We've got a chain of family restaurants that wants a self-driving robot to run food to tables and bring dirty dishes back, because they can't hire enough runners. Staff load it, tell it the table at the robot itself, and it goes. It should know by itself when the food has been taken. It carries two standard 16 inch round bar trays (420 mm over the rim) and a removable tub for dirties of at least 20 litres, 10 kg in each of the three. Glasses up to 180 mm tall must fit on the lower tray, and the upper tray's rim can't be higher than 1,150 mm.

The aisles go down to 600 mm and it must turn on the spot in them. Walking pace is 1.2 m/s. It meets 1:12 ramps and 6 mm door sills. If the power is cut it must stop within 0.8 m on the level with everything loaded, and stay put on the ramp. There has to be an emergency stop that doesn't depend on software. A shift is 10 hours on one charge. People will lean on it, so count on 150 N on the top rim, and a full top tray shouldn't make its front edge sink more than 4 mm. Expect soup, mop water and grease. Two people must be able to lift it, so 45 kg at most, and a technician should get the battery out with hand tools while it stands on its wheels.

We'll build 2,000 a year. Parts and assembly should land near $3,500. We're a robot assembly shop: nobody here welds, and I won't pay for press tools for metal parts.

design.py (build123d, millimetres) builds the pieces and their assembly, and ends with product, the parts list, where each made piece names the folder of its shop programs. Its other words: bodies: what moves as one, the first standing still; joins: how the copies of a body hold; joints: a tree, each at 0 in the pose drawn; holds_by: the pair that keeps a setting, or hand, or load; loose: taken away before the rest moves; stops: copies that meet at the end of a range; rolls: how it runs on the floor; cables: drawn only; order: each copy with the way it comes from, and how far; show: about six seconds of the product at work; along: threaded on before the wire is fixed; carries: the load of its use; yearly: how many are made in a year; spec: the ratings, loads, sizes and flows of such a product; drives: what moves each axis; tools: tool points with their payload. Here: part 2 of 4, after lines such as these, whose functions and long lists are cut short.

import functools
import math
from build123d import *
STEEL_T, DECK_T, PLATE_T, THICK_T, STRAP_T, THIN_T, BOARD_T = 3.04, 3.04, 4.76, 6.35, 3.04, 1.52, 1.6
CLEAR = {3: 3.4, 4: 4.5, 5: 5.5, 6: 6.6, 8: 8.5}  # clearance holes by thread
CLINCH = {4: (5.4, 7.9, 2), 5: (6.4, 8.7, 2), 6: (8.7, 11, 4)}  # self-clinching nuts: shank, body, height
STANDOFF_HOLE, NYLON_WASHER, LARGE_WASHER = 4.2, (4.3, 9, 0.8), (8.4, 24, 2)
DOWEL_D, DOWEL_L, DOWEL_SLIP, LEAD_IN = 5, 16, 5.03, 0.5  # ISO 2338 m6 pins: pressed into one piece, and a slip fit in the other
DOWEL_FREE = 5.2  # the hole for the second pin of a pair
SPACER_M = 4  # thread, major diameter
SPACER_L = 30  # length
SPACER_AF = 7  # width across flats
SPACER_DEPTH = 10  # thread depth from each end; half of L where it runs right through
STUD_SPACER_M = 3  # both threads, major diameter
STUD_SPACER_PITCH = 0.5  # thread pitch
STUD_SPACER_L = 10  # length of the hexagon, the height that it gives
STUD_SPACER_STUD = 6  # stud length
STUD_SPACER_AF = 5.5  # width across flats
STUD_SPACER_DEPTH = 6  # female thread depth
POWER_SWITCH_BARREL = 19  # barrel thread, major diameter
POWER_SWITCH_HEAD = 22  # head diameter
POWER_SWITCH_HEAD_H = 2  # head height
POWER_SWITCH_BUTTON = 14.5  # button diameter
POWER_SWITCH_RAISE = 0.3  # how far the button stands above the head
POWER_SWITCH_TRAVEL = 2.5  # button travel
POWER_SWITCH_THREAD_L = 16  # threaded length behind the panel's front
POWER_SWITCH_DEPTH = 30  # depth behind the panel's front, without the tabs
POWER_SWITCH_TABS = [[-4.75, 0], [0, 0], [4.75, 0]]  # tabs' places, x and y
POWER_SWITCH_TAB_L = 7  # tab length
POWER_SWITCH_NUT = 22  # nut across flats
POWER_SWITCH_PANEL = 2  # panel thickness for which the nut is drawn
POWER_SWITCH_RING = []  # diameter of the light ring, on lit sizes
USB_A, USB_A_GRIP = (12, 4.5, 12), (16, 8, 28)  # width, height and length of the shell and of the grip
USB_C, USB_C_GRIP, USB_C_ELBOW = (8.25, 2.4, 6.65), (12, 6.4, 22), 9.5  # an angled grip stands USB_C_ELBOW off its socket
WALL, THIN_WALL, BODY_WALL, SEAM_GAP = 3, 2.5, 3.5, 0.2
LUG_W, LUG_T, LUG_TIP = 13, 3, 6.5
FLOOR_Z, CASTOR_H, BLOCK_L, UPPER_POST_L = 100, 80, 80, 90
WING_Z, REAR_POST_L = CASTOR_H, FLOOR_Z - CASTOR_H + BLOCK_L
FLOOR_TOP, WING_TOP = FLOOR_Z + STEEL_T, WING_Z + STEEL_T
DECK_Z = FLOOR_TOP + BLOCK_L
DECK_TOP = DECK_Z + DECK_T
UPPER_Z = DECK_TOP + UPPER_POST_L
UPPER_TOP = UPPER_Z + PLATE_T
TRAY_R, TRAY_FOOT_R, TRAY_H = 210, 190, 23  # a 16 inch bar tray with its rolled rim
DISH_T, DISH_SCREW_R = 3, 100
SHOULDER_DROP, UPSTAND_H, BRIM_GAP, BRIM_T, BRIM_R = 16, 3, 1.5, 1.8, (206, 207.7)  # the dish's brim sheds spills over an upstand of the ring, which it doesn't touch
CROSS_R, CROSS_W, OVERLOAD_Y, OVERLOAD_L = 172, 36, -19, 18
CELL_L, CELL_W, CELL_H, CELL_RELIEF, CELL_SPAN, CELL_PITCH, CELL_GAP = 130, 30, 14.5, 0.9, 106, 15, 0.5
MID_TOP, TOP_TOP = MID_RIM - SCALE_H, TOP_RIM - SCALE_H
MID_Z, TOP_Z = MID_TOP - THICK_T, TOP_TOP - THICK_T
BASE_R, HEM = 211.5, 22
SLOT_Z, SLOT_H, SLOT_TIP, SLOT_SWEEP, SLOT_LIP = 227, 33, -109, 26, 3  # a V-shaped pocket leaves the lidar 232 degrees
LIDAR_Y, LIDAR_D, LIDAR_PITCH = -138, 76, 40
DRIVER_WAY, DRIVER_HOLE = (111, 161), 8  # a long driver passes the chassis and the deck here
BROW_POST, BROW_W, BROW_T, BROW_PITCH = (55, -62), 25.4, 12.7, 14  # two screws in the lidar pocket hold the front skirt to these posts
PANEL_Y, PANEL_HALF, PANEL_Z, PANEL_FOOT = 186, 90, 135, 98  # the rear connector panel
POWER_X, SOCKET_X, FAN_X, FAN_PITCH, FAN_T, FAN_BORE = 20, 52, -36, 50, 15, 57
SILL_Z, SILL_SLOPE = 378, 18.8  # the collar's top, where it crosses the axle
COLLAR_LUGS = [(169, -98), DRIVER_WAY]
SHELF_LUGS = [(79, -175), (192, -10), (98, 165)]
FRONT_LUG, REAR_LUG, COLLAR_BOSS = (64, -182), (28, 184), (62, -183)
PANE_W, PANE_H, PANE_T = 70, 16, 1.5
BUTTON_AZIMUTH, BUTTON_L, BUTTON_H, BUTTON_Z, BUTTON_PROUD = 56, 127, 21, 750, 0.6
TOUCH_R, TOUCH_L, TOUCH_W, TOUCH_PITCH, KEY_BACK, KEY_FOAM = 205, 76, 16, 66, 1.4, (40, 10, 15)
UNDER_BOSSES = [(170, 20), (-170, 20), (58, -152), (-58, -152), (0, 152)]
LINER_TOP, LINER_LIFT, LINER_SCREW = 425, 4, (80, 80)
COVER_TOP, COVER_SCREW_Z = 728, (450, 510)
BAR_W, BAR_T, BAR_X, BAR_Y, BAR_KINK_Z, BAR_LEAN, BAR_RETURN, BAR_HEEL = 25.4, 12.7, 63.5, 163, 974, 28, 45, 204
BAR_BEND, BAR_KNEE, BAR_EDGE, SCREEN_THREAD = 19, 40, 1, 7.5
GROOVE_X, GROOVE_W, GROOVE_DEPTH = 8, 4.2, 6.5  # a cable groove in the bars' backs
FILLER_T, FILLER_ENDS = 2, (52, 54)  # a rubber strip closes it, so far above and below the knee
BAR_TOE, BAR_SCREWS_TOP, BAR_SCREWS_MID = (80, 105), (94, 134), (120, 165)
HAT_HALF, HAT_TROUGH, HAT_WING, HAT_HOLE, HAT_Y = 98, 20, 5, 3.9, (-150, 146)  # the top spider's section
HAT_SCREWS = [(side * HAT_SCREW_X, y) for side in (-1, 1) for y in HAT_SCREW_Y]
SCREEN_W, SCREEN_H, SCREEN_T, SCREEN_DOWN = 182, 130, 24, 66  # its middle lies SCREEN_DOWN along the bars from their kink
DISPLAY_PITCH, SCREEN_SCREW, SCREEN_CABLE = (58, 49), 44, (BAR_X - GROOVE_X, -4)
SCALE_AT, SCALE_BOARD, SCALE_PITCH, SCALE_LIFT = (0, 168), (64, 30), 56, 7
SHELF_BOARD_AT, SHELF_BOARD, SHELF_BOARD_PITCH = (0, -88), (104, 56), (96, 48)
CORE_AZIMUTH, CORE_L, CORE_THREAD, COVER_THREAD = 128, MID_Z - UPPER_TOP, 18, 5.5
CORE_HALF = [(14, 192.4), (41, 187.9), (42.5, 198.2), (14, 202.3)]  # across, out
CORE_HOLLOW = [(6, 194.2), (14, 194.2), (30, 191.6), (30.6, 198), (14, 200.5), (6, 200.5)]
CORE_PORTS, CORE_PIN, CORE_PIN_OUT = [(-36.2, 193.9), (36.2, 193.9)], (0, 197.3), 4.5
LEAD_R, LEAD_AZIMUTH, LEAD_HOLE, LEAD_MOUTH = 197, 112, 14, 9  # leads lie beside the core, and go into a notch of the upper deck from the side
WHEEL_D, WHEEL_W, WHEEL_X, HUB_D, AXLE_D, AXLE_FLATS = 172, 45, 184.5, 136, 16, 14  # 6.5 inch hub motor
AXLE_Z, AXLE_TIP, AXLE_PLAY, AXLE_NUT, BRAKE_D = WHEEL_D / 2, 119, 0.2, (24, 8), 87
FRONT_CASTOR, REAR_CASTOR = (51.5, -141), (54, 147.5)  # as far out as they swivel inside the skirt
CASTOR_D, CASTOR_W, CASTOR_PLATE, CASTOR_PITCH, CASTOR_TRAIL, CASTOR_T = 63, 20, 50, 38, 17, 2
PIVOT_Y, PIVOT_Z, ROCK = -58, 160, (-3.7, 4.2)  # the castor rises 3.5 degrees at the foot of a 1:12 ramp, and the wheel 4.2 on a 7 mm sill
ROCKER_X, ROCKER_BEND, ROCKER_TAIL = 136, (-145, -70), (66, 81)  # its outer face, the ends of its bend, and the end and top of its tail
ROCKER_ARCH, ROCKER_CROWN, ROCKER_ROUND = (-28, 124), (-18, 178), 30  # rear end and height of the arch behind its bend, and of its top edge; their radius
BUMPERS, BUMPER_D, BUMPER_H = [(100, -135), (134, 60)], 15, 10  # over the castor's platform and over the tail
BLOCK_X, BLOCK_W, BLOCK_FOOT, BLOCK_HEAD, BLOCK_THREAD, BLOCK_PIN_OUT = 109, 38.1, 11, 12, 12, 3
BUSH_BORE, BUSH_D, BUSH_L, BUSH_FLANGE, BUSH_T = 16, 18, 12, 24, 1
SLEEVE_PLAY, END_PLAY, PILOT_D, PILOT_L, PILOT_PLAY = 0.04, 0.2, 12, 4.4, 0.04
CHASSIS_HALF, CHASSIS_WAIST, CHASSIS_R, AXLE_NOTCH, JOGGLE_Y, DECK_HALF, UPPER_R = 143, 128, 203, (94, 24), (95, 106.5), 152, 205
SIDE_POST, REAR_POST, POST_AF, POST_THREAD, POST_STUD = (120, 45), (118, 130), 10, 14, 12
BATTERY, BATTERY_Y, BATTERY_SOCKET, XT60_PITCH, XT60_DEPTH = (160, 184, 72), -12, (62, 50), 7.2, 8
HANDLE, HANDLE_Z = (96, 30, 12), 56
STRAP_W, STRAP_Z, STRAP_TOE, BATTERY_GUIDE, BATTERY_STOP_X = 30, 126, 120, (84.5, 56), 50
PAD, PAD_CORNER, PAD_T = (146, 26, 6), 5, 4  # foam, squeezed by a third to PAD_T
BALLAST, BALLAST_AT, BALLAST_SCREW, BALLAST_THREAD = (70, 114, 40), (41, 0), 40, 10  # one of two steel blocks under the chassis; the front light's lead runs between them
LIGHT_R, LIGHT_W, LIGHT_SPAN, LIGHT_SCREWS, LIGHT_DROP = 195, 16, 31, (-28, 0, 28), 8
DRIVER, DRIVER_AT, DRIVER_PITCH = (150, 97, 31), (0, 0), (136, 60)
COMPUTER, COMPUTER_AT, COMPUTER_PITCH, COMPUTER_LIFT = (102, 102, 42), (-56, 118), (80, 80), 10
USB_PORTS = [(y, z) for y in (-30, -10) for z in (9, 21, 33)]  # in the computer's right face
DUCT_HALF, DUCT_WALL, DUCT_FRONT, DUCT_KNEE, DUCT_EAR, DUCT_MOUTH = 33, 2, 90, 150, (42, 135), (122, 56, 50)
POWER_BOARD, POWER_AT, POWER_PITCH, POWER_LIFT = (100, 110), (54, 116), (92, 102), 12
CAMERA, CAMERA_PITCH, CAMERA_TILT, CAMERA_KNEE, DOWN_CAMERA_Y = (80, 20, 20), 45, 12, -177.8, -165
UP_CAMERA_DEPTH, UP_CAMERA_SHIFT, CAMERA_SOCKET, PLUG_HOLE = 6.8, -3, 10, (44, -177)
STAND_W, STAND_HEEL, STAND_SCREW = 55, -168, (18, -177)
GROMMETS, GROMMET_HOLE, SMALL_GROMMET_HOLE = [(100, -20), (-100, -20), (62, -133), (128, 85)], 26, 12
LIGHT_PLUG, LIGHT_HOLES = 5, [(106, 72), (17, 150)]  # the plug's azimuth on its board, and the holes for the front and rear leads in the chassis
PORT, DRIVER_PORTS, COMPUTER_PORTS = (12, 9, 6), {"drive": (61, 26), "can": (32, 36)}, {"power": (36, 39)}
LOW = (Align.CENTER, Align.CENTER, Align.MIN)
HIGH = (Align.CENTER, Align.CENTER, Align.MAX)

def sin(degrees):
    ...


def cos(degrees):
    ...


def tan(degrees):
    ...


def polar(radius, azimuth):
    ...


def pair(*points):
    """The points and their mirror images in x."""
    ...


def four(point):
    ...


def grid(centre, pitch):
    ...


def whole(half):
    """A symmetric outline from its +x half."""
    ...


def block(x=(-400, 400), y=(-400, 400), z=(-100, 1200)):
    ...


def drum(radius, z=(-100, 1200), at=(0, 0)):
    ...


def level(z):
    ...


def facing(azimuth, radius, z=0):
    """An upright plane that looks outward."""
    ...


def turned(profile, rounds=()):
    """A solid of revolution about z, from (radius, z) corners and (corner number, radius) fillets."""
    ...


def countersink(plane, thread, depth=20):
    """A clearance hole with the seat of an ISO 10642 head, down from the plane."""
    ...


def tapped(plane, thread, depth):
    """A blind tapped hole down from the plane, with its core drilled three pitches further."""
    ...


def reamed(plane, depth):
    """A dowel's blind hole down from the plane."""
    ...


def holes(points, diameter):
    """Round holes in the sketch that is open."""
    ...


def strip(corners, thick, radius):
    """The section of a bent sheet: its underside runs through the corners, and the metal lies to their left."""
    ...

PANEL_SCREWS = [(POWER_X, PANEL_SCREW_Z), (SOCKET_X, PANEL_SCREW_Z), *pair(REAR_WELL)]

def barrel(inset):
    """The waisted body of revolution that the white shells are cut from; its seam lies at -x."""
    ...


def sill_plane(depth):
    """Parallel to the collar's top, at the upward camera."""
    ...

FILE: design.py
TRAY_SECTION = [(0, 0), (TRAY_FOOT_R, 0), (TRAY_R - 3.6, TRAY_H - 2.6), (TRAY_R - 2, TRAY_H - 2.6), (TRAY_R - 1.8, TRAY_H - 4.5), (TRAY_R, TRAY_H - 4.5),
                (TRAY_R - 0.2, TRAY_H), (TRAY_R - 4.8, TRAY_H), (TRAY_FOOT_R - 1.2, THIN_WALL), (0, THIN_WALL)]


def make_tray():
    with BuildPart() as tray:
        add(turned(TRAY_SECTION, [(1, 6), (6, 2), (7, 3), (8, 3.5)]))
    return tray.part


TRAY_FLARE = (TRAY_SECTION[2][0] - TRAY_FOOT_R) / TRAY_SECTION[2][1]
LIP_Z = DISH_T + TRAY_H - SHOULDER_DROP + BRIM_GAP
BRIM_Z = LIP_Z + UPSTAND_H
DISH_SECTION = [(0, 0), (TRAY_FOOT_R + 1, 0), (TRAY_FOOT_R + 1 + BRIM_Z * TRAY_FLARE, BRIM_Z), (BRIM_R[0] - 0.1, BRIM_Z), (BRIM_R[0], LIP_Z), (BRIM_R[1], LIP_Z), (BRIM_R[1] - 0.1, BRIM_Z + BRIM_T),
                (TRAY_FOOT_R + 1 + (BRIM_Z + BRIM_T - DISH_T) * TRAY_FLARE, BRIM_Z + BRIM_T), (TRAY_FOOT_R + 1, DISH_T), (0, DISH_T)]
DISH_SCREWS = [polar(DISH_SCREW_R, azimuth) for azimuth in (45, 135, 225, 315)]


def make_weighing_dish():
    """It centres the tray, with 1 of play. What it doesn't catch runs off its brim and down the outside of the shelf."""
    with BuildPart() as dish:
        add(turned(DISH_SECTION, [(1, 4), (6, 1.5)]))
        for at in DISH_SCREWS:
            add(countersink(Plane((*at, DISH_T)), 3), mode=Mode.SUBTRACT)
    return dish.part


def bar_corners():
    """The bar's centre line in y and z, from the top foot down."""
    top, foot = TOP_Z + BAR_T / 2, MID_TOP + BAR_T / 2
    drop = (BAR_KINK_Z - foot + (BAR_HEEL - BAR_Y) * tan(BAR_RETURN)) / (1 + tan(BAR_LEAN) * tan(BAR_RETURN))
    return [(BAR_TOE[0], top), (BAR_Y, top), (BAR_Y, BAR_KINK_Z), (BAR_Y + drop * tan(BAR_LEAN), BAR_KINK_Z - drop), (BAR_HEEL, foot), (BAR_TOE[1], foot)]


def bar_bends(out):
    """The bends of a line that runs so far toward the bar's back: y, z and radius, from the top down."""
    corners = [Vector(c) for c in bar_corners()]
    ways = [(b - a).normalized() for a, b in zip(corners, corners[1:])]
    bends = []
    for corner, a, b, radius in zip(corners[1:], ways, ways[1:], BAR_RADII):
        y, z, _ = corner + Vector(-a.Y - b.Y, a.X + b.X) * (out / (1 + a.dot(b)))
        bends.append((y, z, radius - math.copysign(out, a.cross(b).Z)))
    return bends


BAR_RADII = [BAR_BEND, BAR_BEND, BAR_KNEE, BAR_BEND]
SCREEN_PLANE = Plane((0, BAR_Y + SCREEN_DOWN * sin(BAR_LEAN), BAR_KINK_Z - SCREEN_DOWN * cos(BAR_LEAN)), x_dir=(-1, 0, 0), z_dir=(0, cos(BAR_LEAN), sin(BAR_LEAN))).offset(BAR_T / 2)


def make_support_bar():
    """Flat bar of normalised S355, bent hot and plated with satin nickel; the holes and the groove are cut after bending."""
    corners = bar_corners()
    with BuildPart() as bar:
        with BuildLine(Plane.YZ) as spine:
            FilletPolyline(*corners, radius=BAR_RADII)
        with BuildSketch(Plane((0, *corners[0]), x_dir=(1, 0, 0), z_dir=(0, -1, 0))):
            RectangleRounded(BAR_W, BAR_T, BAR_EDGE)
            with Locations((GROOVE_X, BAR_T / 2)):
                Rectangle(GROOVE_W, 2 * GROOVE_DEPTH, mode=Mode.SUBTRACT)
        sweep(path=spine.wire())
        for y in BAR_SCREWS_TOP:
            add(drum(3, (TOP_Z - 1, TOP_Z + BAR_T + 1), (0, y)), mode=Mode.SUBTRACT)
        for y in BAR_SCREWS_MID:
            add(drum(CLEAR[6] / 2, (MID_TOP - 1, MID_TOP + BAR_T + 1), (0, y)), mode=Mode.SUBTRACT)
        for along in (SCREEN_SCREW, -SCREEN_SCREW):
            add(tapped(Plane(SCREEN_PLANE.location * Pos(0, along)), 4, SCREEN_THREAD), mode=Mode.SUBTRACT)
    return bar.part


def make_groove_filler():
    kink, knee, heel = (Vector(c) for c in bar_corners()[2:5])
    start, end = (tuple(knee + (toward - knee).normalized() * length)[:2] for toward, length in zip((kink, heel), FILLER_ENDS))
    with BuildPart() as filler:
        with BuildLine(Plane.YZ) as spine:
            FilletPolyline(start, (knee.X, knee.Y), end, radius=BAR_KNEE)
        with BuildSketch(Plane((0, *start), x_dir=(1, 0, 0), z_dir=(0, -sin(BAR_LEAN), cos(BAR_LEAN)))), Locations((GROOVE_X, (BAR_T - FILLER_T) / 2)):
            Rectangle(GROOVE_W, FILLER_T)
        sweep(path=spine.wire())
    return filler.part


def screen_form(inset, past=0):
    with BuildPart() as part:
        with BuildSketch(level(inset)):
            RectangleRounded(SCREEN_W - 1 - 2 * inset, SCREEN_H - 1 - 2 * inset, 7 - inset)
        extrude(amount=SCREEN_T - inset + past, taper=-1.2)
        fillet(part.faces().sort_by(Axis.Z)[0].edges(), 3.5 - inset)
    return part.part


def make_screen_case():
    with BuildPart() as case:
        add(screen_form(0))
        add(screen_form(THIN_WALL, 2), mode=Mode.SUBTRACT)
        with BuildSketch():
            with GridLocations(*DISPLAY_PITCH, 2, 2):
                Circle(CLEAR[3] / 2)
            with GridLocations(2 * BAR_X, 2 * SCREEN_SCREW, 2, 2):
                Circle(CLEAR[4] / 2)
            with Locations((SCREEN_CABLE[0], SCREEN_CABLE[1] - 8)):  # it opens into a bar's groove
                SlotOverall(22, 7, rotation=90)
        extrude(amount=THIN_WALL, mode=Mode.SUBTRACT)
    return case.part


def make_camera_pane():
    with BuildPart() as pane:
        with BuildSketch():
            RectangleRounded(PANE_W, PANE_H, 5)
        extrude(amount=PANE_T)
    return pane.part


# ================================================================ Frame

CASTORS = pair(FRONT_CASTOR, REAR_CASTOR)
CASTOR_SCREWS = [grid(at, (CASTOR_PITCH, CASTOR_PITCH)) for at in CASTORS]
BLOCKS = pair((BLOCK_X, PIVOT_Y))
BLOCK_FEET, BLOCK_HEADS = pair((BLOCK_FOOT, 0)), [(0, BLOCK_HEAD), (0, -BLOCK_HEAD)]  # the dowels lie under the heads' screws
BROW_FEET = [(x + dx, y) for x, y in pair(BROW_POST) for dx in (BROW_PITCH / 2, -BROW_PITCH / 2)]
BATTERY_FRONT, BATTERY_REAR = BATTERY_Y - BATTERY[1] / 2, BATTERY_Y + BATTERY[1] / 2
BATTERY_GUIDES, BATTERY_STOPS = pair(BATTERY_GUIDE), pair((BATTERY_STOP_X, BATTERY_REAR + SPACER_AF / 2))
BALLAST_SCREWS = four((BALLAST_AT[0], BALLAST_SCREW))
FRONT_LIGHT_POSTS, REAR_LIGHT_POSTS = ([polar(LIGHT_R, azimuth + turn) for azimuth in LIGHT_SCREWS] for turn in (0, 180))
LIDAR_POSTS = grid((0, LIDAR_Y), (LIDAR_PITCH, LIDAR_PITCH))
STACKED_POSTS = pair(SIDE_POST, REAR_POST)
FAN_SCREWS = grid((FAN_X, PANEL_Z), (FAN_PITCH, FAN_PITCH))
DUCT_SCREWS = [(FAN_X + x, y) for x, y in pair(DUCT_EAR)]
CELL_SCREWS = pair((CELL_PITCH / 2, CELL_SPAN))
LEAD_WAYS = pair(polar(LEAD_R, LEAD_AZIMUTH))

# Folds: the corners of the sheet's underside, its thickness and its inside radius
CHASSIS_FOLD = ([(-220, FLOOR_Z), (JOGGLE_Y[0], FLOOR_Z), (JOGGLE_Y[1], WING_Z), (220, WING_Z)], STEEL_T, 1.25 * STEEL_T)
PANEL_IN = PANEL_Y - DECK_T
DECK_FOLD = ([(-220, DECK_Z), (PANEL_IN, DECK_Z), (PANEL_IN, PANEL_FOOT)], DECK_T, 1.25 * DECK_T)


def on_blocks(points, blocks=BLOCKS):
    return [(x + dx, y + dy) for x, y in blocks for dx, dy in points]


def on_core(side, point):
    """A point of the core's section, on the left (1) or right pillar."""
    return (side * (point[1] * sin(CORE_AZIMUTH) - point[0] * cos(CORE_AZIMUTH)), -point[1] * cos(CORE_AZIMUTH) - point[0] * sin(CORE_AZIMUTH))


CORE_SCREWS = [on_core(side, port) for side in (1, -1) for port in CORE_PORTS]
CORE_PINS = [on_core(side, CORE_PIN) for side in (1, -1)]
HOLLOWS = [CORE_HOLLOW, [(-u, v) for u, v in reversed(CORE_HOLLOW)]]


def make_chassis():
    """A flat floor that the battery slides on, over the rockers' platforms; its rear steps down to the two fixed castors."""
    (notch_x, notch_y), ear = AXLE_NOTCH, BUMPERS[1][1] - 9
    half = [(CHASSIS_WAIST, -220), (CHASSIS_WAIST, -notch_y), (notch_x, -notch_y), (notch_x, notch_y), (CHASSIS_WAIST, notch_y), (CHASSIS_WAIST, ear), (CHASSIS_HALF, ear), (CHASSIS_HALF, 220)]
    with BuildPart() as chassis:
        with BuildSketch(Plane.YZ):
            add(strip(*CHASSIS_FOLD))
        extrude(amount=CHASSIS_HALF, both=True)
        with BuildSketch() as plan:
            Polygon(*whole(half), align=None)
            Circle(CHASSIS_R, mode=Mode.INTERSECT)
            fillet(plan.vertices(), 6)
            holes(CASTOR_SCREWS[2] + CASTOR_SCREWS[3], CLINCH[5][0])
            holes(pair(DRIVER_WAY), DRIVER_HOLE)
            holes(STACKED_POSTS + on_blocks(BLOCK_FEET), CLEAR[6])
            holes(on_blocks(BLOCK_HEADS[:1]), DOWEL_SLIP)
            holes(on_blocks(BLOCK_HEADS[1:]), DOWEL_FREE)
            holes(BATTERY_GUIDES + BATTERY_STOPS, CLEAR[4])
            holes(pair(*BUMPERS), CLINCH[4][0])
            holes(FRONT_LIGHT_POSTS + REAR_LIGHT_POSTS, STANDOFF_HOLE)
            holes(LIGHT_HOLES, SMALL_GROMMET_HOLE)
        extrude(amount=DECK_Z, mode=Mode.INTERSECT)
        for at in BALLAST_SCREWS:  # their heads lie flush, so that the battery slides over them
            add(countersink(Plane((*at, FLOOR_TOP)), 4), mode=Mode.SUBTRACT)
    return chassis.part


def make_ballast():
    """Sawn from flat bar. It keeps the rear castors on the floor when the brakes fall in with only the trays loaded."""
    with BuildPart() as ballast:
        Box(*BALLAST, align=HIGH)
        for y in (BALLAST_SCREW, -BALLAST_SCREW):
            add(tapped(Plane((0, y, 0)), 4, BALLAST_THREAD), mode=Mode.SUBTRACT)
    return ballast.part


def make_electronics_deck():
    """It ties the heads of the pivot blocks and posts; its rear edge is bent down as the connector panel."""
    edge = PANEL_Y - 10
    with BuildPart() as deck:
        with BuildSketch(Plane.YZ):
            add(strip(*DECK_FOLD))
        extrude(amount=DECK_HALF, both=True)
        with BuildSketch() as plan:
            half = [(34, -172), (84, -152), (CHASSIS_WAIST + 2, -82), (CHASSIS_WAIST + 2, 20), (DECK_HALF, 56), (DECK_HALF, 128), (108, edge), (PANEL_HALF, edge), (PANEL_HALF, 200)]
            Polygon(*whole(half), align=None)
            fillet(plan.vertices().filter_by(lambda v: abs(abs(v.X) - PANEL_HALF) > 1), 6)
            holes(STACKED_POSTS + on_blocks(BLOCK_HEADS), CLEAR[6])
            holes(BROW_FEET, CLEAR[5])
            holes(grid(DRIVER_AT, DRIVER_PITCH) + grid(COMPUTER_AT, COMPUTER_PITCH), CLEAR[4])
            holes(LIDAR_POSTS, CLEAR[3])
            holes(pair(DRIVER_WAY), DRIVER_HOLE)
            holes(DUCT_SCREWS, CLINCH[4][0])
            holes(grid(POWER_AT, POWER_PITCH), STANDOFF_HOLE)
            holes(GROMMETS, GROMMET_HOLE)
            with Locations((FAN_X, DUCT_MOUTH[0])):  # the fan's air rises here, under the raised computer
                RectangleRounded(*DUCT_MOUTH[1:], 8, mode=Mode.SUBTRACT)
            holes([POWER_AT], 60)  # and leaves under the power board, and past the driver over the deck's edges
        extrude(amount=200, mode=Mode.INTERSECT)
        with BuildSketch(Plane.XZ.offset(1 - PANEL_IN)):
            for points, diameter in (([(FAN_X, PANEL_Z)], FAN_BORE), ([(POWER_X, PANEL_Z)], 19.2), ([(SOCKET_X, PANEL_Z)], 20.2), (FAN_SCREWS + PANEL_SCREWS, CLINCH[4][0])):
                with Locations(*points):
                    Circle(diameter / 2)
        extrude(amount=-DECK_T - 2, mode=Mode.SUBTRACT)
    return deck.part


DUCT_Z = PANEL_Z - DUCT_HALF


def duct_form(inset, past=0):
    top = DECK_Z + past
    with BuildPart() as part:
        with BuildSketch(Plane.YZ) as side:
            Polygon((DUCT_FRONT, DECK_Z), (DUCT_KNEE, DUCT_Z), (250, DUCT_Z), (250, 250), (DUCT_FRONT, 250), align=None)
            fillet(side.vertices().sort_by_distance((DUCT_KNEE, DUCT_Z, 0))[0], 30)
            if inset:
                offset(amount=-inset, kind=Kind.INTERSECTION)
        extrude(amount=100, both=True)
        with BuildSketch(Plane.XZ.offset(-PANEL_IN - past)), Locations((FAN_X, 0)):
            Polygon(*whole([(DUCT_HALF - inset, DUCT_Z), (DUCT_HALF - inset + (top - DUCT_Z) * tan(1), top)]), align=None)
        extrude(amount=200, mode=Mode.INTERSECT)
    return part.part


def duct_notch(grow=0):
    """It clears the deck's bend, and lets the fan's lead out."""
    with BuildPart() as part:
        with Locations((FAN_X, PANEL_IN, DECK_Z)):
            Box(100, 17 + 2 * grow, 17 + 2 * grow, rotation=(45, 0, 0))
    return part.part


def make_air_duct():
    """A scoop round the fan, closed by the deck above it and the panel behind it."""
    with BuildPart() as duct:
        add(duct_form(0))
        with BuildSketch(level(DECK_Z)), Locations((FAN_X, DUCT_EAR[1])):
            SlotCenterToCenter(2 * DUCT_EAR[0], LUG_W)
        extrude(amount=-THIN_WALL, taper=2)
        add(duct_form(DUCT_WALL, 2), mode=Mode.SUBTRACT)
        add([duct_notch(), *(drum(CLEAR[4] / 2, at=at) for at in DUCT_SCREWS)], mode=Mode.SUBTRACT)
    return duct.part


def make_brow_post():
    with BuildPart() as post:
        Box(BROW_W, BROW_T, UPPER_POST_L, align=LOW)
        add([tapped(Plane((*at, 0), z_dir=(0, 0, -1)), 5, BLOCK_THREAD) for at in pair((BROW_PITCH / 2, 0))], mode=Mode.SUBTRACT)
        add(tapped(level(UPPER_POST_L), 6, POST_THREAD), mode=Mode.SUBTRACT)
        with Locations(Location((0, 0, SLOT_Z - DECK_TOP), (90, 0, 0))):  # tapped M4 for the front skirt
            Hole(2)
    return post.part


def make_upper_deck():
    """It roofs the electronics. Too large to tumble, so its cut edges are brushed, as are those of the electronics deck and the shelf spider."""
    with BuildPart() as deck:
        with BuildSketch(level(UPPER_Z)):
            Circle(UPPER_R)
            for points, size in (([(0, -122)], (150, 68)), (pair((142, -45)), (56, 96))):
                with Locations(*points):
                    RectangleRounded(*size, 16, mode=Mode.SUBTRACT)
            holes(LEAD_WAYS, LEAD_HOLE)
            for side in (1, -1):
                with Locations(polar(UPPER_R, side * LEAD_AZIMUTH)):
                    Rectangle(LEAD_MOUTH, LEAD_HOLE, rotation=side * LEAD_AZIMUTH, mode=Mode.SUBTRACT)
            holes(STACKED_POSTS + pair(BROW_POST), CLEAR[6])
            holes(CORE_SCREWS, CLEAR[5])
            holes(CORE_PINS, DOWEL_SLIP)
            holes(pair(COLLAR_BOSS, STAND_SCREW), CLEAR[4])
            holes([PLUG_HOLE], 20)  # passes the USB-A plug of the upward camera's lead
            holes(pair(*COLLAR_LUGS) + four(LINER_SCREW), 4)
        extrude(amount=PLATE_T)
    return deck.part


def make_pillar_core():
    """A hollow extrusion with a dowel and two M5 threads in each end."""
    with BuildPart() as core:
        with BuildSketch():
            Polygon(*whole(CORE_HALF), align=None)
            for hollow in HOLLOWS:
                Polygon(*hollow, align=None, mode=Mode.SUBTRACT)
        extrude(amount=CORE_L)
        for z, way in ((CORE_L, 1), (0, -1)):
            add([tapped(Plane((*port, z), z_dir=(0, 0, way)), 5, CORE_THREAD) for port in CORE_PORTS], mode=Mode.SUBTRACT)
            add(reamed(Plane((*CORE_PIN, z), z_dir=(0, 0, way)), DOWEL_L - CORE_PIN_OUT), mode=Mode.SUBTRACT)
        for z in COVER_SCREW_Z:
            add(tapped(Plane((0, CORE_HALF[0][1], z - UPPER_TOP), z_dir=(0, -1, 0)), 3, COVER_THREAD), mode=Mode.SUBTRACT)
    return core.part


BAR_FOOT_SCREWS = pair(*[(BAR_X, y) for y in BAR_SCREWS_MID])
SPIDER_HALF = [(16, 166), (16, 191), (70, 191), (130, 215), (240, 100), (200, 30), (200, -22), (176, -22), (150, 30), (124, 62), (24, 62), (18, -128), (68, -140), (90, -166), (90, -185), (72, -190),
               (57, -190), (57, -173)]


def make_shelf_spider():
    """A beam across the pillar cores, with arms for the shells, a spine for the cameras and a notch for the emergency stop."""
    with BuildPart() as spider:
        with BuildSketch(level(MID_Z)) as plan:
            Polygon(*whole(SPIDER_HALF), align=None)
            fillet(plan.vertices(), 5)
            Circle(UPPER_R + 1, mode=Mode.INTERSECT)
            holes(CORE_SCREWS, CLEAR[5])
            holes(CORE_PINS, DOWEL_SLIP)
            holes(BAR_FOOT_SCREWS, CLINCH[6][0])
            holes(UNDER_BOSSES, CLEAR[4])
            holes(pair((CAMERA_PITCH / 2, DOWN_CAMERA_Y)), CLEAR[3])
            holes(pair(*SHELF_LUGS, FRONT_LUG, REAR_LUG), 4)
        extrude(amount=THICK_T)
        for at in CELL_SCREWS:
            add(countersink(Plane((*at, MID_Z), z_dir=(0, 0, -1)), 5), mode=Mode.SUBTRACT)
    return spider.part


HAT_SECTION = whole([(HAT_TROUGH + 4, 0), (HAT_TROUGH + 14, BAR_T), (HAT_HALF, BAR_T), (HAT_HALF, BAR_T + HAT_WING), (HAT_TROUGH + 11, BAR_T + HAT_WING), (HAT_TROUGH + 2, THICK_T)])
BAR_HEAD_SCREWS = pair(*[(BAR_X, y) for y in BAR_SCREWS_TOP])


def make_top_spider():
    """A hat profile: the load cell lies in its trough, and its wings rest on the bars and carry the bowl."""
    with BuildPart() as spider:
        with BuildSketch(Plane.XZ.offset(-HAT_Y[1])):
            Polygon(*HAT_SECTION, align=None)
        extrude(amount=HAT_Y[1] - HAT_Y[0])
        for points, diameter in ((BAR_HEAD_SCREWS, CLEAR[6]), (HAT_SCREWS, HAT_HOLE)):
            with Locations(*points):
                Cylinder(diameter / 2, 60, mode=Mode.SUBTRACT)
        for at in CELL_SCREWS:
            add(countersink(Plane((*at, 0), z_dir=(0, 0, -1)), 5), mode=Mode.SUBTRACT)
    return spider.part


def make_weighing_cross():
    with BuildPart() as cross:
        with BuildSketch() as plan:
            for turn in (45, 135):
                SlotOverall(2 * CROSS_R, CROSS_W, rotation=turn)
            fillet(plan.vertices().sort_by_distance((0, 0, 0))[:4], 40)
            holes(DISH_SCREWS, 3)
            holes([(0, OVERLOAD_Y)], 4)  # a set screw is set CELL_GAP above the spider, as the cell's overload stop
        extrude(amount=PLATE_T)
        for at in pair((CELL_PITCH / 2, 0)):
            add(countersink(Plane((*at, PLATE_T)), 5), mode=Mode.SUBTRACT)
    return cross.part


CAMERA_WAY = Vector(0, -cos(CAMERA_TILT), -sin(CAMERA_TILT))
CAMERA_SHELF = Plane(Vector(0, CAMERA_KNEE, MID_Z) + CAMERA_WAY * (CAMERA[2] / 2 + 1.5), x_dir=(1, 0, 0), z_dir=(0, -sin(CAMERA_TILT), cos(CAMERA_TILT)))
BRACKET_FOLD = ([(DOWN_CAMERA_Y + 10, MID_Z), (CAMERA_KNEE, MID_Z), (CAMERA_KNEE - 19 * cos(CAMERA_TILT), MID_Z - 19 * sin(CAMERA_TILT))], THIN_T, THIN_T)


def make_camera_bracket():
    """Clamped between the spider and the downward camera; its tongue tilts the front camera."""
    with BuildPart() as bracket:
        with BuildSketch(Plane.YZ):
            add(strip(*BRACKET_FOLD))
        extrude(amount=32, both=True)
        with Locations(Pos(0, DOWN_CAMERA_Y, MID_Z), CAMERA_SHELF.location), GridLocations(CAMERA_PITCH, 0, 2, 1):
            Cylinder(CLEAR[3] / 2, 4 * THIN_T, mode=Mode.SUBTRACT)
    return bracket.part


UP_CAMERA = sill_plane(UP_CAMERA_DEPTH).location * Pos(0, UP_CAMERA_SHIFT, -CAMERA[2])
STAND_FACE = Plane(UP_CAMERA * Pos(0, -CAMERA[1] / 2 - THIN_T, CAMERA[2] / 2) * Rot(90, 0, 0))
_, STAND_TIP_Y, STAND_TIP_Z = STAND_FACE.from_local_coords((0, 6))
STAND_FOLD = ([(STAND_TIP_Y, STAND_TIP_Z), (STAND_TIP_Y + (STAND_TIP_Z - UPPER_TOP) * tan(SILL_SLOPE), UPPER_TOP), (STAND_HEEL, UPPER_TOP)], THIN_T, THIN_T)


def make_camera_stand():
    """It holds the upward camera square to the collar's top, close behind its pane."""
    with BuildPart() as stand:
        with BuildSketch(Plane.YZ):
            add(strip(*STAND_FOLD))
        extrude(amount=STAND_W / 2, both=True)
        with Locations(STAND_FACE), GridLocations(CAMERA_PITCH, 0, 2, 1):
            Cylinder(CLEAR[3] / 2, 4 * THIN_T, mode=Mode.SUBTRACT)
        with Locations(*pair((*STAND_SCREW, UPPER_TOP))):
            Cylinder(CLINCH[4][0] / 2, 4 * THIN_T, mode=Mode.SUBTRACT)
    return stand.part


BLOCK_FRONT, STRAP_Y, STRAP_LEG = PIVOT_Y - BLOCK_W / 2, BATTERY_FRONT - PAD_T, BATTERY[0] / 2 + 1
STRAP_FOLD = (whole([(STRAP_TOE, BLOCK_FRONT), (STRAP_LEG, BLOCK_FRONT), (STRAP_LEG, STRAP_Y)]), STRAP_T, 1.25 * STRAP_T)
STRAP_SCREWS = pair((BLOCK_X, STRAP_Z))


def make_battery_strap():
    """Two screws from the front free the skirt and two this strap; the battery then slides straight out by its handle."""
    with BuildPart() as strap:
        with BuildSketch(level(STRAP_Z)):
            add(strip(*STRAP_FOLD))
        extrude(amount=STRAP_W / 2, both=True)
        with Locations(*[Location((x, BLOCK_FRONT, z), (90, 0, 0)) for x, z in STRAP_SCREWS]):
            Cylinder(CLEAR[5] / 2, 4 * STRAP_T, mode=Mode.SUBTRACT)
    return strap.part


def make_battery_pad():
    with BuildPart() as pad:
        with BuildSketch():
            RectangleRounded(*PAD[:2], PAD_CORNER)
        extrude(amount=PAD[2])
    return pad.part


# ================================================================ Rockers

ROCKER_IN = ROCKER_X - PLATE_T
ROCKER_FOLD = ([(0, CASTOR_H), (ROCKER_X, CASTOR_H), (ROCKER_X, DECK_Z)], PLATE_T, 1.9 * PLATE_T)


@functools.cache
def make_rocker_left():
    """A side plate for the pivot and the hub motor, with a platform bent inward for the castor. A wide arch leads the castor's knocks round to the pivot."""
    (front, rear), (tail_y, tail_z), (x, y), seat = ROCKER_BEND, ROCKER_TAIL, FRONT_CASTOR, CASTOR_PLATE / 2
    knee, arch, crown = CASTOR_H + PLATE_T + ROCKER_FOLD[2], ROCKER_ARCH[1], ROCKER_CROWN[1]
    nose = x + CASTOR_PITCH / 2  # from here the platform falls back, so that it swings up behind the light board
    platform = [(x - seat, y + seat), (x - seat, y - seat), (nose, y - seat), (ROCKER_X - 26, front), (ROCKER_X + 1, front), (ROCKER_X + 1, rear), (ROCKER_X - 26, rear)]
    side = [(front, knee), (rear, knee), (rear, arch), ROCKER_ARCH, (-22, AXLE_Z - 24), (tail_y, tail_z - 12), (tail_y, tail_z), (tail_y - 26, tail_z), ROCKER_CROWN, (front, crown)]
    with BuildSketch() as double_d:  # takes the flats of the hub motor's 16 mm axle
        with Locations((0, AXLE_Z)):
            Circle((AXLE_D + AXLE_PLAY) / 2)
            Rectangle(2 * AXLE_D, AXLE_FLATS + AXLE_PLAY, mode=Mode.INTERSECT)
    with BuildPart() as rocker:
        with BuildSketch(Plane.XZ):
            add(strip(*ROCKER_FOLD))
        extrude(amount=BASE_R)
        with BuildSketch() as plan:
            Polygon(*platform, align=None)
            fillet(plan.vertices().filter_by(lambda v: v.X < ROCKER_X), 6)
            holes(CASTOR_SCREWS[0], 5)
        extrude(amount=knee, mode=Mode.INTERSECT)
        with BuildSketch(Plane.YZ.offset(ROCKER_IN)) as outline:
            Polygon(*side, align=None)
            for corner, radius in ((2, ROCKER_ROUND), (3, 12), (4, 20), (5, 4), (6, 3), (7, 16), (8, ROCKER_ROUND), (9, ROCKER_ROUND)):
                fillet(outline.vertices().sort_by_distance((*side[corner], 0))[0], radius)
            holes([(PIVOT_Y, PIVOT_Z)], PILOT_D)
            add(double_d.sketch, mode=Mode.SUBTRACT)
        extrude(amount=PLATE_T)
    return rocker.part


def make_rocker_right():
    with BuildPart() as rocker:
        add(mirror(make_rocker_left(), about=Plane.YZ, mode=Mode.PRIVATE))
    return rocker.part

def make_pivot_block():
    """It stands on two dowels between the chassis and the deck, and so sets the wheel's track."""
    with BuildPart() as pivot:
        Box(BLOCK_W, BLOCK_W, BLOCK_L, align=LOW)
        with Locations(Location((0, 0, PIVOT_Z - FLOOR_TOP), (0, 90, 0))):  # H7 seat for the bushes
            Hole(BUSH_D / 2)
        chamfer(pivot.edges().filter_by(GeomType.CIRCLE), LEAD_IN)
        add([tapped(Plane((*at, 0), z_dir=(0, 0, -1)), 6, BLOCK_THREAD) for at in BLOCK_FEET], mode=Mode.SUBTRACT)
        for at in BLOCK_HEADS:
            add([tapped(Plane((*at, BLOCK_L)), 6, BLOCK_THREAD), reamed(Plane((*at, 0), z_dir=(0, 0, -1)), DOWEL_L - BLOCK_PIN_OUT)], mode=Mode.SUBTRACT)
        add(tapped(Plane((0, -BLOCK_W / 2, STRAP_Z - FLOOR_TOP), z_dir=(0, -1, 0)), 5, BLOCK_THREAD), mode=Mode.SUBTRACT)
    return pivot.part


JOURNAL_L = BLOCK_W + 2 * BUSH_T + END_PLAY
SLEEVE_X = BLOCK_X - JOURNAL_L / 2
COLLAR_TOP = ROCKER_IN - SLEEVE_X
SLEEVE_L = COLLAR_TOP + PILOT_L


def make_pivot_sleeve():
    """A bolt clamps it to the rocker, and it turns in the block's bushes, between its collar and a washer."""
    with BuildPart() as sleeve:
        Cylinder((BUSH_BORE - SLEEVE_PLAY) / 2, JOURNAL_L, align=LOW)
        with Locations((0, 0, JOURNAL_L)):
            Cylinder(BUSH_FLANGE / 2, COLLAR_TOP - JOURNAL_L, align=LOW)
        Cylinder((PILOT_D - PILOT_PLAY) / 2, SLEEVE_L, align=LOW)
        rims = sleeve.edges().filter_by(GeomType.CIRCLE).group_by(Axis.Z)
        chamfer(rims[0] + rims[-1], LEAD_IN)
        Hole(CLEAR[8] / 2)
    return sleeve.part


# ================================================================ Circuit boards, bare

def bare_board(size, screws, hole=3.2):
    with BuildPart() as board:
        with BuildSketch():
            RectangleRounded(*size, 3)
            holes(screws, hole)
        extrude(amount=BOARD_T)
    return board.part


def make_power_board():
    return bare_board(POWER_BOARD, grid((0, 0), POWER_PITCH))


def make_shelf_board():
    return bare_board(SHELF_BOARD, grid((0, 0), SHELF_BOARD_PITCH))


def make_scale_board():
    return bare_board(SCALE_BOARD, pair((SCALE_PITCH / 2, 0)))


def make_touch_board():
    return bare_board((TOUCH_L, TOUCH_W), pair((TOUCH_PITCH / 2, 0)))


def make_light_board():
    with BuildPart() as board:
        with BuildSketch():
            with BuildLine() as spine:
                CenterArc((0, 0), LIGHT_R, -90 - LIGHT_SPAN + 2, 2 * LIGHT_SPAN - 4)
            SlotArc(spine.wire(), LIGHT_W)
            holes([polar(LIGHT_R, azimuth) for azimuth in LIGHT_SCREWS], 3.2)
        extrude(amount=BOARD_T)
    return board.part


# ================================================================ Bought units

HUB_HALF = WHEEL_W / 2 - 1
AXLE_END, AXLE_SHOULDER = AXLE_TIP - WHEEL_X, ROCKER_X - WHEEL_X
STATOR_D, STATOR_H, STATOR_TEETH, MAGNETS = 116, 20, 27, 30
HUB_BEARINGS = (-HUB_HALF + 1, HUB_HALF - 12)


def make_hub_stator():
    """The hollow axle with its collar and its flatted M16 x 1.5 end, the toothed stack and the encoder's board; z points out of the robot."""
    with BuildPart() as stator:
        with Locations((0, 0, AXLE_END)):
            Cylinder(AXLE_D / 2, HUB_HALF - 4 - AXLE_END, align=LOW)
        for side in (1, -1):
            add(block(x=sorted((side * AXLE_FLATS / 2, side * 20)), z=(AXLE_END - 1, AXLE_SHOULDER)), mode=Mode.SUBTRACT)
        add(drum(15, (AXLE_SHOULDER, AXLE_SHOULDER + 2)))
        Cylinder(40, 4)
        with BuildSketch():
            Circle(42)
            Circle(36, mode=Mode.SUBTRACT)
            with PolarLocations(49, STATOR_TEETH):
                Rectangle(16, 4.6)
            with PolarLocations(STATOR_D / 2 - 1.2, STATOR_TEETH):
                Rectangle(2, 10.5)
        extrude(amount=STATOR_H / 2, both=True)
        with Locations((0, 0, -2)):
            Cylinder(14, 4, align=HIGH)
        with Locations((0, 0, -6)):
            Cylinder(30, BOARD_T, align=HIGH)
        add(drum(4, (AXLE_END - 1, -4)), mode=Mode.SUBTRACT)
    return stator.part


def make_hub_brake():
    """The coil body and its armature. Without current, springs press the armature on a lining of the rotor's inner cover."""
    back, face, bore, rim = AXLE_SHOULDER + 2, -HUB_HALF - 0.2, AXLE_D / 2, BRAKE_D / 2
    with BuildPart() as brake:
        add(turned([(bore, back), (rim, back), (rim, face - 4.3), (rim - 4, face - 4.3), (rim - 4, face - 4), (rim, face - 4), (rim, face), (24, face), (24, back + 5), (bore, back + 5)], [(1, 2)]))
    return brake.part


def make_hub_windings():
    with BuildPart() as coils:
        add(turned([(42.3, -15), (55.5, -15), (55.5, 15), (42.3, 15)], [(k, 3) for k in range(4)]))
        with PolarLocations(49, STATOR_TEETH):
            Box(16, 4.6, STATOR_H, mode=Mode.SUBTRACT)
    return coils.part


def make_hub_bearing():
    with BuildPart() as bearing:
        Cylinder(16, 8, align=LOW)
        Hole(AXLE_D / 2)
        for z in (0, 8):
            add(turned([(10, z - 0.4), (14, z - 0.4), (14, z + 0.4), (10, z + 0.4)]), mode=Mode.SUBTRACT)
    return bearing.part


def make_hub_rotor():
    """The rim with its magnets, and two side covers with their bearing seats."""
    rim, seat, side = HUB_D / 2, 16.05, HUB_HALF
    outer = [(AXLE_D / 2 + 0.5, -side), (rim, -side), (rim, side), (0, side)]
    room = [(0, side - 3), (seat, side - 3), (seat, side - 12), (20, side - 12), (23, side - 3), (rim - 6, side - 3), (rim - 6, 3 - side), (23, 3 - side), (20, 10 - side), (seat, 10 - side), (seat, 0.9 - side), (AXLE_D / 2 + 0.5, 0.9 - side)]
    with BuildPart() as rotor:
        add(turned(outer + room))
        with PolarLocations(rim - 7.3, MAGNETS):
            Box(3.6, 11, STATOR_H)
    return rotor.part


def make_hub_tyre():
    with BuildPart() as tyre:
        add(turned([(HUB_D / 2, -WHEEL_W / 2), (WHEEL_D / 2, -WHEEL_W / 2), (WHEEL_D / 2, WHEEL_W / 2), (HUB_D / 2, WHEEL_W / 2)], [(1, 10), (2, 10)]))
        for z in (-8, 5.5):
            add(turned([(WHEEL_D / 2 - 2, z), (WHEEL_D, z), (WHEEL_D, z + 2.5), (WHEEL_D / 2 - 2, z + 2.5)]), mode=Mode.SUBTRACT)
    return tyre.part


CASTOR_RACE, CASTOR_RACE_H, CASTOR_HUB, CASTOR_AXLE = 40, 8, 22, 6
CASTOR_WHEEL = Location((-CASTOR_TRAIL, 0, CASTOR_D / 2 - CASTOR_H), (90, 0, 0))


def make_castor_plate():
    floor = 2 * CASTOR_T + CASTOR_RACE_H + 0.2
    with BuildPart() as plate:
        with BuildSketch():
            RectangleRounded(CASTOR_PLATE, CASTOR_PLATE, 5)
            holes(grid((0, 0), (CASTOR_PITCH, CASTOR_PITCH)), CLEAR[5])
        extrude(amount=-CASTOR_T)
        add(turned([(0, -CASTOR_T), (14.4, -CASTOR_T), (18.4, -5.6), (4, -5.6), (4, -floor), (5.8, -floor), (3.6, -floor - 1.8), (0, -floor - 1.8)]))  # upper race and king pin
    return plate.part


def make_castor_fork():
    top = -CASTOR_T - CASTOR_RACE_H
    with BuildPart() as fork:
        with BuildSketch(Plane.YZ), Locations((0, top - CASTOR_H)):
            RectangleRounded(CASTOR_HUB + 2 * CASTOR_T, 2 * CASTOR_H, 5)
            RectangleRounded(CASTOR_HUB, 2 * CASTOR_H - 2 * CASTOR_T, 3, mode=Mode.SUBTRACT)
        extrude(amount=2 * CASTOR_D, both=True)
        with BuildSketch(Plane.XZ):
            with Locations((-CASTOR_TRAIL, CASTOR_D / 2 - CASTOR_H)):
                Circle(1.3 * CASTOR_AXLE)
            with Locations((0, top - CASTOR_RACE_H / 2)):
                Rectangle(CASTOR_RACE, CASTOR_RACE_H)
            make_hull()
        extrude(amount=CASTOR_D, both=True, mode=Mode.INTERSECT)
        with Locations((0, 0, top)):
            Cone(CASTOR_RACE / 2, 18.4, CASTOR_RACE_H / 2, align=LOW)
            Cylinder(4.1, 3 * CASTOR_RACE_H, mode=Mode.SUBTRACT)
        with Locations(CASTOR_WHEEL):
            Cylinder(CASTOR_AXLE / 2, CASTOR_HUB + 2 * CASTOR_T + 3)
    return fork.part


def make_castor_wheel():
    with BuildPart() as wheel:
        with Locations(CASTOR_WHEEL):
            Cylinder(CASTOR_D / 2, CASTOR_W)
        fillet(wheel.edges().filter_by(GeomType.CIRCLE), 3.2)
        with Locations(CASTOR_WHEEL):
            with Locations((0, 0, CASTOR_W / 2), (0, 0, -CASTOR_W / 2)):
                Cylinder(CASTOR_D / 3, 12, mode=Mode.SUBTRACT)
            Cylinder(7.4, CASTOR_HUB - 0.4)
            Cylinder(CASTOR_AXLE / 2 + 0.1, 2 * CASTOR_HUB, mode=Mode.SUBTRACT)
    return wheel.part


def make_pivot_bush():
    foot = BUSH_T - BUSH_L
    return turned([(BUSH_BORE / 2, BUSH_T), (BUSH_FLANGE / 2, BUSH_T), (BUSH_FLANGE / 2, 0), (BUSH_D / 2, 0), (BUSH_D / 2, foot + 0.8), (BUSH_D / 2 - 0.45, foot), (BUSH_BORE / 2, foot)])


def make_washer(bore, outside, thick):
    with BuildPart() as washer:
        Cylinder(outside / 2, thick, align=LOW)
        Hole(bore / 2)
    return washer.part


def make_bumper():
    with BuildPart() as bumper:
        Cylinder(BUMPER_D / 2, BUMPER_H, align=HIGH)
        fillet(bumper.edges().sort_by(Axis.Z)[0], 3)
        Cylinder(2, 6, align=LOW)
    return bumper.part


def make_grommet(diameter, panel=DECK_T, wall=3):
    hole, lip = diameter / 2, diameter / 2 + min(2, diameter / 12)
    return turned([(hole - wall, -2), (lip, -2), (lip, 0), (hole, 0), (hole, panel), (lip, panel), (lip, panel + 2), (hole - wall, panel + 2)], [(0, 1), (7, 1)])


def make_battery():
    face = -BATTERY[1] / 2
    with BuildPart() as battery:
        Box(*BATTERY, align=LOW)
        fillet(battery.edges(), 4)
        with BuildSketch(level(HANDLE_Z)):
            with Locations((0, face)):
                RectangleRounded(HANDLE[0], 2 * HANDLE[1], 14)
                RectangleRounded(HANDLE[0] - 16, 2 * HANDLE[1] - 16, 6, mode=Mode.SUBTRACT)
        extrude(amount=HANDLE[2] / 2, both=True)
        with Locations((BATTERY_SOCKET[0], face, BATTERY_SOCKET[1])):  # a sunk XT60 socket
            Box(16.2, 2 * XT60_DEPTH, 8.6, mode=Mode.SUBTRACT)
    return battery.part


def usb_shell(size):
    """A plug's shell, or the socket for it, along z."""
    with BuildPart() as shell:
        with BuildSketch():
            RectangleRounded(*size[:2], 1.15 if size == USB_C else 0.5)
        extrude(amount=size[2])
    return shell.part


def make_usb_plug(shell, grip):
    """The grip's front lies on z = 0, and the lead leaves toward -z."""
    with BuildPart() as plug:
        Box(*grip[:2], grip[2] - 9, align=HIGH)
        fillet(plug.edges().filter_by(Axis.Z), 0.3 * grip[1])
        with Locations((0, 0, -grip[2])):
            Cone(2.4, 3.1, 9, align=LOW)
        add(usb_shell(shell))
    return plug.part


def make_angled_plug():
    """The lead leaves toward -x."""
    width, height, length = USB_C_GRIP
    with BuildPart() as plug:
        with Locations((width / 2, 0, 0)):
            Box(length, height, USB_C_ELBOW, align=(Align.MAX, Align.CENTER, Align.MAX))
        fillet(plug.edges().filter_by(Axis.Z), 0.3 * height)
        add(usb_shell(USB_C))
    return plug.part


def port(at, z):
    """A keyed socket that stands on a unit's lid."""
    with BuildPart() as socket:
        with Locations((*at, z)):
            Box(*PORT, align=LOW)
            Box(PORT[0] - 2, PORT[1] - 2, PORT[2], align=LOW, mode=Mode.SUBTRACT)
            with Locations((PORT[0] / 2 - 1.5, PORT[1] / 2 - 1.5)):
                Box(2, 2, PORT[2], align=LOW)
    return socket.part


def make_motor_driver():
    with BuildPart() as driver:
        Box(*DRIVER[:2], 8, align=LOW)
        Box(DRIVER[0] - 8, DRIVER[1] - 4, DRIVER[2], align=LOW)
        with Locations((0, -12, DRIVER[2])), GridLocations(8, 0, 15, 1):
            Box(4, 56, 8, mode=Mode.SUBTRACT)
        with Locations(*pair((DRIVER[0] / 2 - 4, -20, 20))):  # motor plugs
            Box(8, 36, 14)
        add([port(at, DRIVER[2]) for at in DRIVER_PORTS.values()])
        for at in grid((0, 0), DRIVER_PITCH):
            add(drum(2, (0, 8), at), mode=Mode.SUBTRACT)
    return driver.part


USB_SOCKETS = [Plane((-COMPUTER[0] / 2, y, z), x_dir=(0, 1, 0), z_dir=(1, 0, 0)).location for y, z in USB_PORTS]
CAMERA_PORT = Plane((CAMERA[0] / 2, 0, CAMERA_SOCKET), x_dir=(0, 0, 1), z_dir=(-1, 0, 0)).location


def make_computer():
    with BuildPart() as computer:
        Box(*COMPUTER, align=LOW)
        fillet(computer.edges().filter_by(Axis.Z), 6)
        with Locations((0, 8, COMPUTER[2])):  # fan grille
            Cylinder(28, 6, mode=Mode.SUBTRACT)
            Cylinder(11, 3, align=HIGH)
            with PolarLocations(19, 8):
                Box(20, 2, 3, align=HIGH)
        add([socket * usb_shell(USB_A) for socket in USB_SOCKETS], mode=Mode.SUBTRACT)
        add([port(at, COMPUTER[2]) for at in COMPUTER_PORTS.values()])
        for at in grid((0, 0), COMPUTER_PITCH):
            add(drum(2, (0, 10), at), mode=Mode.SUBTRACT)
    return computer.part


LIDAR_BASE_H, LIDAR_H = 17, 41


def make_lidar_base():
    with BuildPart() as base:
        Cylinder(LIDAR_D / 2, LIDAR_BASE_H, align=LOW)
        Cylinder(8, LIDAR_BASE_H + 8, align=LOW)
        for at in grid((0, 0), (LIDAR_PITCH, LIDAR_PITCH)):
            add(drum(1.5, (0, 7), at), mode=Mode.SUBTRACT)
    return base.part


def make_lidar_head():
    low = LIDAR_BASE_H + 0.3
    with BuildPart() as head:
        add(turned([(8.05, low), (LIDAR_D / 2 - 2, low), (LIDAR_D / 2 - 3, LIDAR_H), (0, LIDAR_H), (0, low + 8), (8.05, low + 8)], [(2, 5)]))
        with Locations(Location((0, -LIDAR_D / 2, 29), (90, 0, 0))), GridLocations(26, 0, 2, 1):  # laser and receiver
            Cylinder(5, 20, mode=Mode.SUBTRACT)
    return head.part


def make_depth_camera():
    """It looks along z; M3 holes in its back and in its bottom, and a USB-C socket in one end."""
    with BuildPart() as camera:
        with BuildSketch():
            RectangleRounded(*CAMERA[:2], 5)
        extrude(amount=CAMERA[2])
        with Locations((0, 0, CAMERA[2])), Locations((-25, 0), (-9, 0), (9, 0), (25, 0)):
            Cylinder(3.5, 2, mode=Mode.SUBTRACT)
        with GridLocations(CAMERA_PITCH, 0, 2, 1):
            Cylinder(1.5, 6, align=LOW, mode=Mode.SUBTRACT)
            with Locations(Location((0, -CAMERA[1] / 2, CAMERA[2] / 2), (-90, 0, 0))):
                Cylinder(1.5, 6, align=LOW, mode=Mode.SUBTRACT)
        add(CAMERA_PORT * usb_shell(USB_C), mode=Mode.SUBTRACT)
    return camera.part


def make_load_cell():
    """Its live end lies on the z axis, and its fixed end toward +y."""
    start = (CELL_SPAN - CELL_L) / 2
    end, top = start + CELL_L, CELL_H - CELL_RELIEF
    with BuildPart() as cell:
        with BuildSketch(Plane.YZ):
            Polygon((start, CELL_RELIEF), (end - 26, CELL_RELIEF), (end - 26, 0), (end, 0), (end, top), (start + 26, top), (start + 26, CELL_H), (start, CELL_H), align=None)
            with Locations((CELL_SPAN / 2, CELL_H / 2)):
                Rectangle(30, 3, mode=Mode.SUBTRACT)
                holes([(-15, 0), (15, 0)], 7)
        extrude(amount=CELL_W / 2, both=True)
        with Locations(*CELL_SCREWS, *pair((CELL_PITCH / 2, 0))):
            Hole(2.5)
    return cell.part


GLASS_T = 1.8


def make_display():
    """The 7 inch panel with its controller on four tapped posts."""
    with BuildPart() as display:
        with Locations((0, 0, SCREEN_T - GLASS_T)):
            Box(165, 100, 6, align=HIGH)
        with Locations((0, 0, 10)):
            Box(66, 57, BOARD_T, align=LOW)
        with Locations((0, 0, THIN_WALL)), GridLocations(*DISPLAY_PITCH, 2, 2):
            Cylinder(3, SCREEN_T - GLASS_T - 5 - THIN_WALL, align=LOW)
            Cylinder(1.5, 7, align=LOW, mode=Mode.SUBTRACT)
    return display.part


def make_display_glass():
    with BuildPart() as glass:
        with BuildSketch(level(SCREEN_T)):
            RectangleRounded(SCREEN_W - 6, SCREEN_H - 6, 4.6)
        extrude(amount=-GLASS_T)
        with Locations((0, 0, SCREEN_T)):  # the active area
            Box(154, 86, 0.4, mode=Mode.SUBTRACT)
    return glass.part


def make_fan_frame():
    with BuildPart() as frame:
        with BuildSketch():
            RectangleRounded(60, 60, 4)
            holes([(0, 0)], FAN_BORE)
            holes(grid((0, 0), (FAN_PITCH, FAN_PITCH)), 4.3)
        extrude(amount=FAN_T)
        Cylinder(14.5, 2.4, align=LOW)
        Cylinder(4, 10, align=LOW)
        with PolarLocations(21.5, 3):
            Box(15.5, 3, 2.4, align=LOW)
    return frame.part


def make_fan_rotor():
    with BuildPart() as rotor:
        add(turned([(4.05, 3), (14.5, 3), (14.5, 14.5), (0, 14.5), (0, 10.1), (4.05, 10.1)]))
        with Locations((0, 0, 8.7)), PolarLocations(20, 7):
            Box(14, 14, 1, rotation=(38, 0, 0))
    return rotor.part


def make_stop_button():
    """The head's underside lies on z = 0, and the changeover contact's three tabs stand out behind."""
    barrel_r, head_r, rise, depth = 8, 11, 6, 18
    with BuildPart() as button:
        add(turned([(0, -depth), (barrel_r, -depth), (barrel_r, 0), (head_r, 0), (head_r - 1, 2), (barrel_r - 2, 2), (barrel_r - 2, 2 + rise), (0, 2 + rise)]))
        with Locations((0, 0, -depth)), GridLocations(4.75, 0, 3, 1):
            Box(0.5, 2.8, 4, align=HIGH)
    return button.part


def make_key_foam():
    """It carries the touch board's electrode out to the key, and is drawn as fitted, squeezed by 28 per cent."""
    with BuildPart() as foam:
        with Locations(facing(BUTTON_AZIMUTH, TOUCH_R, BUTTON_Z)):
            Box(*KEY_FOAM, align=LOW)
        add(barrel(KEY_BACK), mode=Mode.INTERSECT)
    return foam.part


def make_antenna():
    with BuildPart() as antenna:
        Box(16, 50, 0.6, align=LOW)
    return antenna.part


# ================================================================ Catalogue parts

def make_spacer_standoff():
    up = (Align.CENTER, Align.CENTER, Align.MIN)
    with BuildPart() as standoff:
        Cylinder(0.59 * SPACER_AF, SPACER_L, align=up)
        chamfer(standoff.edges().filter_by(GeomType.CIRCLE), 0.08 * SPACER_AF)  # turned ends, which cut the hexagon's corners
        with BuildSketch():
            RegularPolygon(SPACER_AF / 2, 6, major_radius=False, rotation=30)
        extrude(amount=SPACER_L, mode=Mode.INTERSECT)
        with Locations((0, 0, 0), (0, 0, SPACER_L - SPACER_DEPTH)):
            Cylinder(SPACER_M / 2, SPACER_DEPTH, align=up, mode=Mode.SUBTRACT)  # threads, at their major diameter
    return standoff.part


def make_stud_spacer_standoff():
    up, down = (Align.CENTER, Align.CENTER, Align.MIN), (Align.CENTER, Align.CENTER, Align.MAX)
    with BuildPart() as standoff:
        Cylinder(0.59 * STUD_SPACER_AF, STUD_SPACER_L, align=up)
        chamfer(standoff.edges().filter_by(GeomType.CIRCLE), 0.08 * STUD_SPACER_AF)  # turned ends, which cut the hexagon's corners
        with BuildSketch():
            RegularPolygon(STUD_SPACER_AF / 2, 6, major_radius=False, rotation=30)
        extrude(amount=STUD_SPACER_L, mode=Mode.INTERSECT)
        with Locations((0, 0, STUD_SPACER_L)):
            Cylinder(STUD_SPACER_M / 2, STUD_SPACER_DEPTH, align=down, mode=Mode.SUBTRACT)  # female thread, at its major diameter
        Cylinder(STUD_SPACER_M / 2 - 0.65 * STUD_SPACER_PITCH, 1.5 * STUD_SPACER_PITCH, align=down)  # undercut
        with Locations((0, 0, -1.5 * STUD_SPACER_PITCH)):
            Cylinder(STUD_SPACER_M / 2, STUD_SPACER_STUD - 1.5 * STUD_SPACER_PITCH, align=down)  # stud
        chamfer(standoff.edges().group_by(Axis.Z)[0], 0.6 * STUD_SPACER_PITCH)
    return standoff.part


def make_power_switch_body():
    with BuildPart() as body:
        with Locations((0, 0, POWER_SWITCH_HEAD_H / 2)):
            Cylinder(POWER_SWITCH_HEAD / 2, POWER_SWITCH_HEAD_H)
        chamfer(body.edges().sort_by(Axis.Z)[-1], 0.8)
        with Locations((0, 0, -POWER_SWITCH_THREAD_L / 2)):
            Cylinder(POWER_SWITCH_BARREL / 2, POWER_SWITCH_THREAD_L)
        with Locations((0, 0, -POWER_SWITCH_DEPTH / 2)):
            Cylinder(POWER_SWITCH_BARREL / 2 - 1, POWER_SWITCH_DEPTH)  # plastic switch block
        with Locations(*[(x, y, -POWER_SWITCH_DEPTH - POWER_SWITCH_TAB_L / 2) for x, y in POWER_SWITCH_TABS]):
            Box(0.5, 2.2 if POWER_SWITCH_BARREL < 14 else 2.8, POWER_SWITCH_TAB_L)
        with Locations(*[Location((x, y, -POWER_SWITCH_DEPTH - POWER_SWITCH_TAB_L + 2), (0, 90, 0)) for x, y in POWER_SWITCH_TABS]):
            Cylinder(0.6, 1, mode=Mode.SUBTRACT)
        for ring in POWER_SWITCH_RING:  # light ring round the button
            with Locations((0, 0, POWER_SWITCH_HEAD_H)):
                Cylinder(ring / 2, 0.5, mode=Mode.SUBTRACT)
        with Locations((0, 0, POWER_SWITCH_HEAD_H - 2.6 - POWER_SWITCH_TRAVEL)):
            Cylinder(POWER_SWITCH_BUTTON / 2 + 0.1, 9, align=(Align.CENTER, Align.CENTER, Align.MIN), mode=Mode.SUBTRACT)
    return body.part


def make_power_switch_button():
    with BuildPart() as button:
        with Locations((0, 0, POWER_SWITCH_HEAD_H - 2.5)):
            Cylinder(POWER_SWITCH_BUTTON / 2, 2.5 + POWER_SWITCH_RAISE, align=(Align.CENTER, Align.CENTER, Align.MIN))
        fillet(button.edges().sort_by(Axis.Z)[-1], 0.25)
    return button.part


def make_power_switch_nut():
    with BuildPart() as nut:
        with BuildSketch(Plane.XY.offset(-POWER_SWITCH_PANEL)):
            RegularPolygon(POWER_SWITCH_NUT / 2, 6, major_radius=False)
            Circle(POWER_SWITCH_BARREL / 2 + 0.04, mode=Mode.SUBTRACT)
        extrude(amount=-3)
    return nut.part
